We need a guide module for our plug-in cards: a small socket, fixed to the card beside the high-density connectors, that takes the flat guide blade on the backplane and lines the card up before any contact touches. Cards arrive up to 2.5 mm out in any direction, and customers are bending pins. Plan on 200,000 a year, at under 50 cents each to make.

The blade exists already. It is 3.2 mm along the card's edge by 5.75 mm square to the card, with 0.4 mm edge radii, and centred 7.35 mm above the card face. It is 25.3 mm long, and the last 6 mm taper to a chisel edge 0.3 wide and 3 high. All of it may end up inside, and it must never bottom, because the connectors are the stop. Once home, it should have at most 0.35 mm of total play on either axis, taken where its full section ends. Some backplanes have an 18.3 mm version with the same nose; I'd like the same play there. The card is fixed too: 1.6 mm thick, two locating holes of 3.175 ±0.08 mm in line, 12 mm apart, the front one 5.5 mm from the card's edge. An M3 clearance hole sits 5.3 mm behind the front one, and the customer's screw comes from the far side.

The strip beside the connectors is 7.2 mm wide. Stay under 16.5 mm above the card face, 2.5 mm beyond its far face, 36 mm long and 16 g. A clumsy insertion can put 133 N on the mouth, sideways or away from the card, and nothing may break. A card that starts really badly should meet the blade with the module, not with its bare laminate edge. It works from -55 to +105 °C, and customers must be able to replace one with just a screwdriver.

The designer's answer:

**What the blade and card demand**

The blade's tip is 0.3 mm wide. To catch it 2.5 mm off to either side, the mouth must be at least 5.3 mm wide, inside a 7.2 mm strip. The blade then has to finish in a slot with no more than 0.35 mm of play.

The hard load is 133 N sideways at the mouth, because the mouth overhangs the card. The fixings see more than the load itself.

**Decisions**

1. **One solid socket, in zinc.** Three other ways lose:
   - Machining from bar needs a slot about 26 mm deep with corners of 0.3 mm radius. No milling cutter does that, and broaching or erosion won't fit 50 cents.
   - Glass-filled plastic is cheap, but the locating posts see about 165 MPa (decision 5), more than it carries at 105 °C.
   - Die-cast aluminium usually wants a core draft of 1 degree or more. Over the 16 mm of guiding slot that opens the mouth end by 0.56 mm; zinc at 0.5 degrees opens it by 0.28 mm.

   Zinc alloy No. 3 casts the channel, funnel and posts in one shot.

2. **The slot is sized where the full section of the long blade ends.** That is 19.3 mm behind the lips. There it is 3.38 x 5.93 mm, which leaves 0.18 mm of play on both axes. The 18.3 mm blade's full section ends 7 mm nearer the mouth, where the draft adds 0.12 mm, so that blade has 0.30 mm. A slot of 3.5 x 6.0 mm would leave it 0.42 and 0.37 mm, over the 0.35 mm allowed. The draft opens the slot to 3.66 x 6.21 mm at the throat, 3.4 mm behind the lips. Sizing it at the throat instead would pinch the blade deeper in. Where the full section ends, the corners are 0.3 mm radius, sharper than the blade's 0.4 mm, so they don't bind. The slot ends at 25.8 mm, 0.5 mm past the longest blade.

3. **A funnel with four slopes and no flat face inside its rims.**
   - The mouth is 6.1 mm wide with 45 degree sides, and gathers (6.1 - 0.3) / 2 = 2.9 mm each way.
   - The side rims are left just under 0.5 mm thick at the front and thicken at 45 degrees. A wider mouth would take metal straight from them.
   - Above and below are two rounded wedge lips. The outer one slopes at 50 degrees into the slot and gathers 4.4 mm.
   - The one on the card side gathers 3.8 mm on its 45 degree part. A steeper ramp leads into that part.

4. **A chin over the card's edge.** The front 10.1 mm of the body reaches 3.7 mm past the seat, so it covers the 1.6 mm laminate and stands 2.1 mm beyond it. A badly started blade meets zinc. The chin's rear face clears the card's edge by 0.4 mm or more.

5. **Two posts for position, one screw for clamping.**
   - The posts slip in, because a press fit would need more than a screwdriver to remove.
   - Each is a square on its diagonal, with its corners turned into round lands of 3.09 mm. The smallest hole is 3.095 mm; castings vary by more than that 0.005 mm, so the lands must shrink by the caster's tolerance before release.
   - Two posts that both locate along the card would jam on a small pitch error in tight holes. The front post therefore keeps four corners, and the rear one only the two that locate across.
   - With 133 N at the throat, the front post takes 133 x 24.7 / 12 = 274 N. At its root, 1.1 mm from the middle of the card, the 2.5 mm square sees 274 x 1.1 / 1.84 = about 165 MPa, against a yield of about 220 at room temperature.

6. **A seat that lands flat.** A relief 5 mm across and 0.3 mm deep surrounds each post. It holds the post's root blend and any burr on the hole. The strip of seat next to the chin comes from another part of the die, so it lies 0.05 mm low and can't rock the card.

7. **The thread goes through into the channel.** Between seat and slot there is 4.40 mm of metal, and a 0.15 mm counterbore leaves 4.25 mm of M3 thread. A blind hole would lose the drill point, the tap's lead and a floor from that, and keep less than one diameter. The hole's near edge is 0.6 mm behind the end of the blade's full section, so only the tapered nose passes it.

8. **Pockets from both sides.** Uncored, the body would weigh about 19 g. Pockets in the chin, along the outer edge, beside the seat and at the rear corners bring it to 14 g and even out the walls. The deep ones leave a 0.8 mm web in the middle.

9. **Length.** The rear post's relief ends 30.6 mm behind the lips, and the body stops at 31.9 mm.

**Making 200,000 a year**

- **Casting:** hot-chamber zinc die casting, with two halves that close across the width and three slides.
- **Front slide:** forms the nose, funnel and slot. Its core has 0.5 degrees of draft, because its faces guide.
- **Rear slide:** forms the 3.4 x 4.3 mm window, which meets the slot and lets air and dirt out.
- **Card-side slide:** forms the main seat, posts, reliefs and counterbore, so they keep their positions to each other. The posts have 1 degree of draft.
- **Halves:** form the side pockets, with 3 degrees of draft and rounded corners. Six shallow ejector marks lie on the far side, clear of seat and slot.
- **Thread:** drilled and tapped in a jig.
- **Finish:** tumbled to take off flash, then passivated.

**What the customer adds**

The module has no bought parts. The screw should be an M3 x 6 with a locking patch and a 0.6 mm conical washer. It reaches 6 - 0.6 - 1.6 = 3.8 mm into the body, short of the channel at 4.40 mm. An M3 x 8 would reach 5.8 mm and block the blade.

**Fitting it to the card**

1. Press the connectors into the card.
2. Put the posts into their holes, with the chin over the card's edge.
3. Check that the seat lies flat, hold the body straight and centred, then fit the washer and screw from the far side and tighten to 0.5 N m plus the locking patch's drag.
4. Slide the card in and check that the blade engages before the connectors.

To replace a module, pull the card, undo the screw and lift the body off.

**Check against the brief**

| Target | Verdict |
|---|---|
| 7.2 mm strip | Missed unless the 7.1 mm body is held straight and centred while the screw is tightened, which a screwdriver alone can't ensure; askew in the largest holes, its front stands about 0.2 mm outside. Can the buyer spare that on either side? If not, the body must narrow to about 6.6 mm at the front and 6.9 mm at the rear (7.2 less twice the 0.26 and 0.14 mm that these ends can swing in the largest holes, rounded down). To catch the blade even when askew, the mouth must then stay 0.3 + 2 x (2.5 + 0.3) = 5.9 mm wide, which thins its rims to about 0.3 mm, and whether those stand 133 N must be tested |
| Under 16.5 mm above the card | Met: 14.7 mm |
| Under 2.5 mm beyond the far face | Met by the chin and posts: 2.1 mm; the customer's screw head and washer together must stay under 2.5 mm too, so a 2.4 mm pan head won't do |
| Under 36 mm long | Met: 31.9 mm |
| Under 16 g | Met: 14 g |
| Catches 2.5 mm of error | Met: 2.9 mm at the sides, 2.6 mm if the body sits askew in the largest holes |
| Play of 0.35 mm, long blade | Met at nominal size with the blade fully in: 0.18 mm on both axes, which is also all there is to spare if a casting comes out small |
| Play of 0.35 mm, 18.3 mm blade | Met at nominal size with the blade fully in: 0.18 + 0.12 = 0.30 mm on both axes, because the slot is wider nearer the mouth; it may come out at most 0.05 mm too wide, to be checked on the first castings |
| Blade never bottoms | Met: 0.5 mm spare |
| Lined up before contacts touch | Not shown: the slot holds the full section on all four sides from 14.0 mm before home (short blade: 7.0 mm), because the card-side ramp ends 5.3 mm behind the lips; the buyer must say where the contacts first touch |
| 133 N at the mouth | Not met yet: the posts hold at room temperature (165 MPa against about 220), but the front one crushes the laminate, and the preload left after creep isn't shown; the thin mouth rims are to be tested |
| Card edge covered | Met, by the chin |
| -55 to +105 °C | Missed by the front post: alloy No. 3 loses about a third of its strength by 100 °C, so it yields near 150 MPa, under the 165 it sees. A full round post of 3.09 mm would see 274 x 1.1 / 2.9 = 104 MPa. To be tested: cold impact and screw creep |
| Screwdriver only | Met for the swap itself once the lands are smaller; keeping the body inside the strip still takes the spare room or the narrower body named above |
| Under 50 cents | Not costed; one casting, one tapped hole and no assembly serve it, but a caster must quote before release |

**Trade-offs and open points**

- The front post's narrow lands press the laminate at over 300 MPa under the full side load. They will bed into the hole, so the post must become round, which gives 274 / (3.09 x 1.6) = 55 MPa.
- Sideways tipping, with the posts held at the middle of the card and the blade 2.5 mm too far from it, loads the screw with 133 x (7.35 + 2.5 + 0.8) / 2.15 = 659 N. A pull away from the card at the lips tips the body about the seat's rear end and gives 133 x 31.5 / 10.3 = 407 N. The screw's preload is about 0.5 / (0.2 x 0.003) = 830 N, with the locking patch's drag added to the 0.5 N m, but zinc creeps, hence the conical washer and locking patch. The preload after creep must be shown to exceed 659 N.
- The screw engages only about 1.2 diameters, and its length matters.
- Until the screw is tight, post play lets the throat sit 0.13 mm to either side in nominal holes, and 0.26 mm in the largest. Each 0.01 mm taken off the lands adds about 0.016 mm to both, so the strip and catch figures must be worked out again for the final lands.
- A bare post is exposed before mounting: 60 N sideways on its tip gives 60 x 4.0 / 1.84 = 130 MPa.
- The wall between funnel and chin pocket is only about 0.55 mm; the first castings must show that it fills and stands.

I have not put a narrower body, the round post or the smaller lands into the model below. Each would change the die, so I won't release the die until the posts are redrawn and the buyer has answered on the strip.

design.py (build123d, millimetres) builds the pieces and their assembly, and ends with product, the parts list, where each made piece names the folder of its shop programs. Its other words: order: each copy with the way it comes from, and how far; stands: false if it is held, hung or bolted down; mounted: what a wall, door or bench holds; part_of: the larger machine; yearly: how many are made in a year; spec: the ratings, loads, sizes and flows of such a product; tools: tool points with their payload.

FILE: design.py
"""Right-angle guide receptacle for a backplane connector: one zinc die casting, lying with its card seat upward."""

from math import cos, radians, sin, tan

from build123d import *


# Body: x runs from the lips to the rear, y = 0 is the parting plane
LENGTH, WIDTH, HEIGHT = 31.9, 7.1, 18.4
SEAT = 14.7  # the face that lies on the card
AXIS = SEAT / 2  # height of the blade's axis
CHIN = 10.1  # rear face of the chin, which hangs over the card's edge
NOSE, SEAT_START = 3.0, 12.5  # die lines of the front slide and the seat slide
DIE_STEP, SIDE_STEP = 0.05, 0.02  # their height on the seat and on the sides
FRONT, LIP_R, LIP_ANGLE = 2.0, 0.8, 50
LIP_Z = 0.95  # centres of the lips' rounds, in from the outer edge and from the chin's top
EDGE_R, CORNER_R, HEEL_R = 0.2, 0.4, 0.6
WINDOW_W, WINDOW_H, WINDOW_EDGE_R = 3.4, 4.3, 0.3  # in the rear face
OUTER_DRAFT, INNER_DRAFT, CORE_DRAFT = 1, 3, 0.5  # the front core has least, because its faces guide

# Side pockets; those of the far side are the same
RIM, POCKET_DEPTH = 1.3, 1.2
POCKET_FRONT, POCKET_REAR = 3.3, 30.85
CHIN_POCKET_REAR, CHIN_POCKET_BOTTOM, CHIN_LEDGE, CHIN_POCKET_TOP = 8.9, 10.7, 12.9, 17.0
GROOVE_TOP, BAND_END, SHOULDER, RIB_END, REAR_POCKET_TOP = 3.8, 25.3, 8.8, 27.8, 13.7
SLEEVE_H = 7.4  # round the rear window, between the deep pockets
WAIST_FRONT, WAIST_REAR, WAIST_BOTTOM, WAIST_ANGLE = 11.6, 26.7, 10.4, 55
WEB = 0.8  # between the deep pockets of the two sides

# Ejector marks in the far side's pocket floors, on solid metal and beside each deep pocket
EJECTOR_D, EJECTOR_DEPTH = 1.5, 0.1
EJECTOR_X, EJECTOR_Z = (7, 15.5, 24), ((RIM + GROOVE_TOP) / 2, 11.9)

# Card face: the posts' corners are round lands that slip into two holes of 3.175 +-0.08 (1/8 in)
# The screw is the user's: M3 x 6 with a locking patch, through a 0.6 conical washer (DIN 6796) and a 1.6 card
POST_X, POST_PITCH, POST_H = 16.1, 12, HEIGHT - SEAT
FRONT_FLATS, REAR_FLATS, POST_BACK_R = 2.5, 2.7, 1.2
POST_ROOT_D, POST_D, POST_TIP_D, POST_LEAD = 3.5, 3.09, 2.6, 0.8  # over the corners: in the relief, at the seat, at the tip
RELIEF_D, RELIEF_DEPTH = 5.0, 0.3
SCREW_X, SCREW_D, SCREW_PITCH = 21.4, 3, 0.5  # M3, ISO 261
COUNTERBORE_D, COUNTERBORE_DEPTH = 3.5, 0.15

BLADE_W, BLADE_H, BLADE_L, BLADE_NOSE, BLADE_TIP = 3.2, 5.75, 25.3, 6, 0.3
PLAY_W, PLAY_H = 0.18, 0.18  # in all, when it is home; the draft adds 0.12 for the 18.3 mm blade
CAPTURE = 2.9  # how far to either side it may start

# The slot has its size where the blade's shank ends, short of the screw hole; its draft opens it toward the mouth
SLOT_W, SLOT_H, SLOT_R = BLADE_W + PLAY_W, BLADE_H + PLAY_H, 0.3
SHANK_END, CHANNEL_END = BLADE_L - BLADE_NOSE, BLADE_L + 0.5
FLARE = (SHANK_END - FRONT) * tan(radians(CORE_DRAFT))

# The funnel runs unbroken from both lips and both side rims into the slot
MOUTH_W, FUNNEL_ANGLE = 2 * CAPTURE + BLADE_TIP, 45
KNEE = (NOSE, 12.7)  # the chin's ramp is steeper down to here, to leave a wall under the chin's pocket
THROAT = FRONT + (MOUTH_W - SLOT_W) / 2 / tan(radians(FUNNEL_ANGLE))

SIDE = Plane.XZ.offset(WIDTH / 2)


def across(x):
    """A plane across the channel, on its axis, looking to the rear."""
    return Plane.YZ.offset(x).shift_origin((x, 0, AXIS))


def span(x0, z0, x1, z1):
    """The corners of a rectangle."""
    return (x0, z0), (x1, z0), (x1, z1), (x0, z1)


def pocket(outline, depth):
    """The room of a drafted side pocket with round corners and a blended floor."""
    with BuildPart() as room:
        with BuildSketch(SIDE) as sketch:
            Polygon(*outline, align=None)
            fillet(sketch.vertices(), CORNER_R)
        extrude(amount=-depth)
        draft(room.faces().sort_by(Axis.Y)[1:-1], SIDE.reverse(), INNER_DRAFT)
        fillet(room.faces().sort_by(Axis.Y)[-1].edges(), EDGE_R)
    return room.part


def waist():
    """The room of the long recess beside the seat, with slanted ends."""
    with BuildPart() as room:
        with BuildSketch(Plane.XY.offset(WAIST_BOTTOM)):
            with Locations(((WAIST_FRONT + WAIST_REAR) / 2, -WIDTH / 2)):
                Trapezoid(WAIST_REAR - WAIST_FRONT, POCKET_DEPTH, WAIST_ANGLE, align=(Align.CENTER, Align.MIN))
        extrude(amount=HEIGHT - WAIST_BOTTOM)
        draft(room.faces().sort_by(Axis.Z)[0], SIDE.reverse(), INNER_DRAFT)
    return room.part


def frame():
    """The body behind the nose: one half with its pockets, mirrored."""
    deep = (WIDTH - WEB) / 2
    with BuildPart() as body:
        with BuildSketch(Plane.XZ):
            Polygon((NOSE, 0), (LENGTH, 0), (LENGTH, SEAT), (CHIN, SEAT), (CHIN, HEIGHT), (NOSE, HEIGHT), align=None)
        extrude(amount=WIDTH / 2)
        bottom, _, top = body.faces().filter_by(Axis.Z).sort_by(Axis.Z)
        step = body.faces().filter_by(Axis.X).sort_by(Axis.X)[1]
        draft([bottom, top, step], Plane.XZ, OUTER_DRAFT)
        fillet(body.faces().sort_by(Axis.X)[-1].edges().sort_by(Axis.Z)[0], HEEL_R)
        add(waist(), mode=Mode.SUBTRACT)
        edges = body.edges().filter_by(lambda e: e.center().Y < -DIE_STEP and e.center().X > NOSE + DIE_STEP)
        fillet(edges - edges.sort_by_distance((CHIN, -WIDTH / 4, SEAT))[:1], EDGE_R)  # the card's edge gets a sharp corner

        # Shallow pockets: in the chin, and along the outer edge into the rear
        add(pocket(span(POCKET_FRONT, CHIN_POCKET_BOTTOM, CHIN_POCKET_REAR, CHIN_POCKET_TOP), POCKET_DEPTH), mode=Mode.SUBTRACT)
        groove = [(POCKET_FRONT, RIM), (POCKET_REAR, RIM), (POCKET_REAR, REAR_POCKET_TOP), (RIB_END, REAR_POCKET_TOP), (RIB_END, SHOULDER),
                  (BAND_END, SHOULDER), (BAND_END, GROOVE_TOP), (POCKET_FRONT, GROOVE_TOP)]
        add(pocket(groove, POCKET_DEPTH), mode=Mode.SUBTRACT)
        fillet([e for rim in body.faces().sort_by(Axis.Y)[0].inner_wires() for e in rim.edges()], EDGE_R)

        # Deep pockets: in the chin and at both rear corners
        for outline in (span(POCKET_FRONT, CHIN_LEDGE, CHIN_POCKET_REAR, CHIN_POCKET_TOP),
                        span(BAND_END, RIM, POCKET_REAR, AXIS - SLEEVE_H / 2),
                        span(RIB_END, AXIS + SLEEVE_H / 2, POCKET_REAR, REAR_POCKET_TOP)):
            add(pocket(outline, deep), mode=Mode.SUBTRACT)

        # The die halves form the seat next to the chin a little lower than the slide forms the rest
        with BuildSketch(Plane.XZ):
            Polygon(*span(CHIN, SEAT - DIE_STEP, SEAT_START, HEIGHT), align=None)
        extrude(amount=WIDTH / 2, taper=-OUTER_DRAFT, mode=Mode.SUBTRACT)
        mirror(about=Plane.XZ)
    return body.part


def slope(x, angle):
    """How far a face that leaves a lip's round at this angle lies from the round's centre, in height, at x."""
    return LIP_R / cos(radians(angle)) + (x - LIP_R) * tan(radians(angle))


def lip_end():
    """Where the round of the chin's lip ends and its ramp begins."""
    x = LIP_R * (1 - sin(radians(LIP_ANGLE)))
    return x, HEIGHT - LIP_Z - slope(x, LIP_ANGLE)


def nose():
    """The front face with its two wedge lips, drafted toward the front."""
    tip, root, back = LIP_R * (1 - sin(radians(OUTER_DRAFT))), slope(FRONT, LIP_ANGLE), slope(NOSE, OUTER_DRAFT)
    with BuildPart() as lips:
        with BuildSketch(Plane.XZ):
            with BuildLine():
                outer = Polyline((tip, LIP_Z - slope(tip, OUTER_DRAFT)), (NOSE, LIP_Z - back), (NOSE, HEIGHT - LIP_Z + back),
                                 (tip, HEIGHT - LIP_Z + slope(tip, OUTER_DRAFT)))
                x, z = lip_end()
                inner = FilletPolyline((x, HEIGHT - z), (FRONT, LIP_Z + root), (FRONT, HEIGHT - LIP_Z - root), (x, z), radius=CORNER_R)
                RadiusArc(outer @ 0, inner @ 0, LIP_R)
                RadiusArc(inner @ 1, outer @ 1, LIP_R)
            make_face()
        extrude(amount=WIDTH / 2 - SIDE_STEP, both=True)
        draft(lips.faces().filter_by(Axis.Y), across(NOSE).reverse(), OUTER_DRAFT)
        fillet(lips.edges().filter_by(lambda e: abs(e.center().Y) > MOUTH_W / 2 and e.center().X < NOSE - DIE_STEP), EDGE_R)

        # Between the rims the chin's ramp runs straight to the knee
        with BuildSketch(Plane.XZ):
            Polygon(lip_end(), KNEE, (NOSE, z), align=None)
        extrude(amount=MOUTH_W / 2, both=True)
        draft(lips.faces().filter_by(Axis.Y), across(FRONT).reverse(), OUTER_DRAFT)
    return lips.part


def channel():
    """The room that the front core leaves: funnel and blade slot."""
    run = tan(radians(FUNNEL_ANGLE))
    end = NOSE + (KNEE[1] - AXIS - SLOT_H / 2 + SLOT_R) / run  # the chin's ramp has run into the slot by here
    with BuildPart() as room:
        # The ramps from the lips, seen from the side
        with BuildSketch(Plane.XZ):
            x, z = lip_end()
            Polygon((x, HEIGHT - z), (end, LIP_Z + slope(end, LIP_ANGLE)), (end, KNEE[1] - (end - NOSE) * run), KNEE, (x, z), align=None)
        extrude(amount=WIDTH / 2, both=True)

        # The slopes from the rims, seen from the card
        with BuildSketch():
            Polygon((FRONT / 2, 0), (end, 0), (end, SLOT_W / 2 - (end - THROAT) * tan(radians(OUTER_DRAFT))), (THROAT, SLOT_W / 2),
                    (FRONT / 2, MOUTH_W / 2 + FRONT / 2 * run), align=None)
            mirror(about=Plane.XZ)
        extrude(amount=HEIGHT, mode=Mode.INTERSECT)

        with BuildSketch(across(FRONT)):
            RectangleRounded(SLOT_W + 2 * FLARE, SLOT_H + 2 * FLARE, SLOT_R + FLARE)
        extrude(amount=CHANNEL_END - FRONT, taper=CORE_DRAFT)
    return room.part


def post(flats, two_way):
    """A square post on its diagonal, standing in its relief. With all four corners it locates both ways; with two, only across."""
    shank = POST_H - POST_LEAD
    with BuildPart() as peg:
        with BuildSketch(Plane.XY.offset(-RELIEF_DEPTH)) as square:
            Rectangle(flats, flats, rotation=45)
            if not two_way:
                fillet(square.vertices().group_by(Axis.Y)[1], POST_BACK_R)
        extrude(amount=POST_H + RELIEF_DEPTH)
        draft(peg.faces().sort_by(Axis.Z)[1:-1], Plane.XY.offset(-RELIEF_DEPTH), OUTER_DRAFT)

        # The corners: a root blend that stays in the relief, the lands, and a lead to the round tip
        with BuildSketch(Plane.XZ) as outline:
            with BuildLine():
                land = Line((POST_D / 2 - shank * tan(radians(OUTER_DRAFT)), shank), (POST_D / 2, 0))
                blend = TangentArc(land @ 1, (POST_ROOT_D / 2, -RELIEF_DEPTH), tangent=land % 1)
                Polyline(blend @ 1, (0, -RELIEF_DEPTH), (0, POST_H), (POST_TIP_D / 2, POST_H), land @ 0)
            make_face()
            fillet(outline.vertices().group_by(Axis.Y)[-1].sort_by(Axis.X)[-1], CORNER_R)
        revolve(axis=Axis.Z, mode=Mode.INTERSECT)
    return peg.part


def make_casting():
    """The body before its screw hole is made."""
    with BuildPart() as body:
        add([frame(), nose()])
        add(channel(), mode=Mode.SUBTRACT)

        # Rear window
        with BuildSketch(across(LENGTH).reverse()):
            RectangleRounded(WINDOW_W, WINDOW_H, CORNER_R)
        extrude(amount=LENGTH - CHANNEL_END, taper=INNER_DRAFT, mode=Mode.SUBTRACT)
        fillet(body.faces().sort_by(Axis.X)[-1].inner_wires()[0].edges(), WINDOW_EDGE_R)

        # The posts in their reliefs, and the screw's counterbore
        for x, peg in ((POST_X, post(FRONT_FLATS, True)), (POST_X + POST_PITCH, post(REAR_FLATS, False))):
            with BuildSketch(Plane((x, 0, SEAT)).reverse()):
                Circle(RELIEF_D / 2)
            extrude(amount=RELIEF_DEPTH, taper=INNER_DRAFT, mode=Mode.SUBTRACT)
            add(Pos(x, 0, SEAT) * peg)
        with BuildSketch(Plane((SCREW_X, 0, SEAT)).reverse()):
            Circle(COUNTERBORE_D / 2)
        extrude(amount=COUNTERBORE_DEPTH, taper=INNER_DRAFT, mode=Mode.SUBTRACT)

        # Ejector marks
        with BuildSketch(Plane.XZ.offset(POCKET_DEPTH - WIDTH / 2)):
            with Locations([(x, z) for x in EJECTOR_X for z in EJECTOR_Z]):
                Circle(EJECTOR_D / 2)
        extrude(amount=EJECTOR_DEPTH, taper=INNER_DRAFT, mode=Mode.SUBTRACT)
    return body.part


def make_guide_body():
    with BuildPart() as body:
        add(make_casting())
        with Locations((SCREW_X, 0, SEAT)):
            Hole(SCREW_D / 2, SEAT - AXIS)  # tapped through into the channel
    return body.part


if __name__ == "__main__":
    assembly = Compound(children=[
        Location((0, 0, 0)) * make_guide_body(),  # Guide body-1
    ])

product = {
    "name": "Backplane connector guide module",
    "yearly": 200000,
    "part_of": "plug-in card of a backplane system",
    "pieces": {"Guide body": {"folder": "guide_body", "material": "zinc", "finish": "#6e7074 passivated zinc"}},  # alloy No. 3 (ZnAl4), trivalent chromate
    "order": [{"put": ["Guide body-1"]}],
    "stands": False,
    "mounted": ["Guide body-1"],  # held by its seat, posts and screw on the user's card, which is not drawn
    "spec": {
        "size": [LENGTH, WIDTH, HEIGHT],
        "grams": 14,
        "mates": [["Guide body-1", "M3"]],
        "swap": {"pull": [0, 0, -1], "grip": "Guide body-1", "tools": True},  # off the pulled card, once its screw is out
        "loads": [{"on": "Guide body-1", "newtons": 133, "way": [0, 1, 0], "at": [THROAT, SLOT_W / 2 + FLARE, AXIS]},
                  {"on": "Guide body-1", "newtons": 133, "way": [0, 0, -1], "at": [THROAT, 0, AXIS - SLOT_H / 2 - FLARE]}],
    },
}
